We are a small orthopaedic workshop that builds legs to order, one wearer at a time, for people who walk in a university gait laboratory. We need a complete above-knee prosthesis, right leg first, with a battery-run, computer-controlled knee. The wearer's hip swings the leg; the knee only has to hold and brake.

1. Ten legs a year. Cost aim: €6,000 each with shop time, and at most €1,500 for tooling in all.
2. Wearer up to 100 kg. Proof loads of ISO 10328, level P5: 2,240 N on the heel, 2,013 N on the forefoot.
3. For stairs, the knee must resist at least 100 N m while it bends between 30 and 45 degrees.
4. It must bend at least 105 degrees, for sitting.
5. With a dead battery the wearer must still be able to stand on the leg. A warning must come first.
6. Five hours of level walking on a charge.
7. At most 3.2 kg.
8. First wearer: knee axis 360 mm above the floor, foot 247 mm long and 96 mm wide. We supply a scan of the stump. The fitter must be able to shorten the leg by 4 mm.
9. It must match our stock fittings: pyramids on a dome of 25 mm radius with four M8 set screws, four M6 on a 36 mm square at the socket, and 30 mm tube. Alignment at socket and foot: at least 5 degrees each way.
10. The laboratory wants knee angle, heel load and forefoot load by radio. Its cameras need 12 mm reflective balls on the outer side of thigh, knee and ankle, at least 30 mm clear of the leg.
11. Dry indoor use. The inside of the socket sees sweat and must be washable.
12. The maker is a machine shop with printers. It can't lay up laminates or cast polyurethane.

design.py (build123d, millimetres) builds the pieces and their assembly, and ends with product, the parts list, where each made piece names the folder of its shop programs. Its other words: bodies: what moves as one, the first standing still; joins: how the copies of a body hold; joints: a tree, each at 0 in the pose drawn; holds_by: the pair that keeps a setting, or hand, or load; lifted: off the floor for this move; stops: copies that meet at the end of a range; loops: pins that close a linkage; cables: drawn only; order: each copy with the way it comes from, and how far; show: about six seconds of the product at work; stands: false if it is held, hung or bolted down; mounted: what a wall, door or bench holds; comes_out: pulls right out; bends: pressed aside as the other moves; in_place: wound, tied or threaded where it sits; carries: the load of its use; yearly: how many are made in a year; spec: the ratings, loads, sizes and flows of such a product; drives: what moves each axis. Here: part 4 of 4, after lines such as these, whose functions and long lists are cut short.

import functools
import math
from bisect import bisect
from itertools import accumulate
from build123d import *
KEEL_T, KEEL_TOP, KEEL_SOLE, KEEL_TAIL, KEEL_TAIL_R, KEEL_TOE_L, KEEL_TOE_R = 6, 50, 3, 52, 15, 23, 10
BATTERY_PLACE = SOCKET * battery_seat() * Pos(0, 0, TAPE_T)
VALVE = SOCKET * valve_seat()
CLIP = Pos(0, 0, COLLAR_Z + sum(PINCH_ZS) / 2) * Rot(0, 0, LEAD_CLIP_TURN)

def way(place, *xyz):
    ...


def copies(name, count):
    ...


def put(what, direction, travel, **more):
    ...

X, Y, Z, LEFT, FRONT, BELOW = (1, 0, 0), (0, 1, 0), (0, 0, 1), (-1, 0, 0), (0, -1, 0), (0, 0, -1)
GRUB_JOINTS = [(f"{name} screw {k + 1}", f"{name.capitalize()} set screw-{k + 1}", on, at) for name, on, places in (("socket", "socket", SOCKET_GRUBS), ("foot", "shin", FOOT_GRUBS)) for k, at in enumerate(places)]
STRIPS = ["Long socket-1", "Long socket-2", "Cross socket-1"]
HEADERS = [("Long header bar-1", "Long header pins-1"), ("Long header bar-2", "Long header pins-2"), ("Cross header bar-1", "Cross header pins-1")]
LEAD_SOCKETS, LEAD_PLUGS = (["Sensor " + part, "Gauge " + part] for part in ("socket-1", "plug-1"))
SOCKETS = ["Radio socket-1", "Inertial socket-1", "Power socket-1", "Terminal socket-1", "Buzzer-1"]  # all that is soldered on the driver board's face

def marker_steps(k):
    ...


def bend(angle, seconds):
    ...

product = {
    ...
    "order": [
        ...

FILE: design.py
        {"group": "head", "steps": [{"put": ["Knee head-1"]}, put("Head dowel-1", Z, 10), put("Knee pyramid-1", Z, 15), put("Head bolt-1", BELOW, 50), put("Thrust washer-1", X, 10), put("Thrust washer-2", LEFT, 10)]},
        {"group": "sensor", "steps": [{"put": ["Sensor cap-1"]}, put("Encoder board-1", LEFT, 10), put("Lead grommet-3", LEFT, 10)]},
        {"group": "controller", "steps": [{"put": ["Controller board-1"]}, put(STRIPS + LEAD_SOCKETS, X, 10)]},
        *[{"group": f"header {k + 1}", "steps": [{"put": [bar]}, put(pins, LEFT, 12)]} for k, (bar, pins) in enumerate(HEADERS)],
        {"group": "driver", "steps": [{"put": ["Driver board-1"]}, *[put(f"@header {k + 1}", LEFT, 10) for k in range(3)], put(SOCKETS, X, 10)]},
        {"group": "pylon", "steps": [{"put": ["Foot adapter-1"]}, put("Pylon-1", Z, 35)]},
        {"group": "keel", "steps": [{"put": ["Keel-1"]}, put("Keel dowel-1", Z, 10), put("Foot pyramid-1", Z, 10), put("Foot bolt-1", BELOW, 30), put(copies("Load gauge", 2), Z, 10), put("Heel cushion-1", BELOW, 10)]},
        {"group": "foot", "steps": [put("@keel", Z, 10), {"put": ["Foot shell-1"], "in_place": "opened"}]},  # the soft shell is stretched over the toe and then over the heel
        {"group": "socket", "steps": [{"put": ["Socket-1"]}, put("Marker insert-1", LEFT, 10), put("Suction valve-1", way(VALVE, *Z), 15), put(copies("Compression sleeve", 4), BELOW, 20), put("Socket adapter-1", BELOW, 10),
                                      put("Anchor plate-1", Z, 300), put(copies("Socket screw", 4), Z, 300), put("End pad-1", Z, 300), put("Wrap-1", BELOW, 75)]},
        {"put": ["Shin frame-1"]},
        put("Knee bush-1", X, 10), put("Knee bush-2", LEFT, 10), put("Stop pad-1", Z, 30),
        put("Collar-1", BELOW, 25), put("@pylon", BELOW, 60), put(copies("Pinch bolt", 2), X, 35), put("Lead clip-1", way(CLIP, *X), 10),
        put("@head", Z, 50), put("Knee pin-1", LEFT, 60), put("Cross pin-1", Y, 50), put("Magnet-1", X, 10), put("Keeper-1", LEFT, 10), put("Keeper screw-1", LEFT, 12),
        put("@damper", Y, 75), put("Upper pin-1", LEFT, 50), put(copies("E-clip", 2), Y, 20), put("Lower pin-1", LEFT, 55),
        put("@sensor", X, 10), put(copies("Sensor screw", 2), X, 15),
        put(copies("Spacer", 4), X, 10), put("@controller", X, 10), put(copies("Long spacer", 4), X, 20), put("@driver", X, 15), put(copies("Board screw", 2), X, 35),
        put(["Radio module-1", "Inertial module-1"], X, 15), put("Board cover-1", X, 35), put(copies("Cover screw", 2), X, 45), put("Power plug-1", X, 20), put(["Terminal plug-1", *LEAD_PLUGS], BELOW, 12), put("Cable tag-1", FRONT, 20), put(["Power lead sleeve-1", "Coil lead sleeve-1"], X, 20),
        put("@foot", BELOW, 30), *[{"put": [copy], "path": [way(at, 0, 0, 17), way(at, -10, 0, 25)]} for _, copy, _, at in GRUB_JOINTS[4:]],
        put("@socket", Z, 30), *[put(copy, way(at, *Z), 18) for _, copy, _, at in GRUB_JOINTS[:4]],
        put("Battery tape-1", way(BATTERY_PLACE, *Z), 10), put("Battery-1", way(BATTERY_PLACE, *Z), 10), put(["Battery plug-1", "Balance plug-1"], X, 20),
        *marker_steps(0), *marker_steps(1), *marker_steps(2),
    ],
    "show": [bend(angle, seconds) for angle, seconds in [(15, 0.3), (0, 0.4), (60, 0.5), (0, 0.5)] * 2 + [(110, 1.4), (0, 1.2)]],
    "stands": False,
    "mounted": ["Socket-1"],  # held on the wearer's stump by suction
    "carries": [{"on": ["Keel-1"], "newtons": 1000, "way": Z}],  # the floor's push under a wearer of 100 kg
    "spec": {
        "grams": 3200,
        "volts": 7.4,
        # Proof loads on heel and forefoot of ISO 10328, level P5 (100 kg); at heel strike the floor pushes from the back of the heel toward the hip.
        "loads": [{"on": "Keel-1", "newtons": 2240, "way": Z, "at": [0, 24, KEEL_TOP - KEEL_T]}, {"on": "Keel-1", "newtons": 2240, "way": [0, -0.055, 1], "at": [0, 46, KEEL_TOP - KEEL_T]},
                  {"on": "Keel-1", "newtons": 2013, "way": Z, "at": [0, -129, KEEL_SOLE]}, {"in": "Tube-1", "bar": 80}],
    },
}
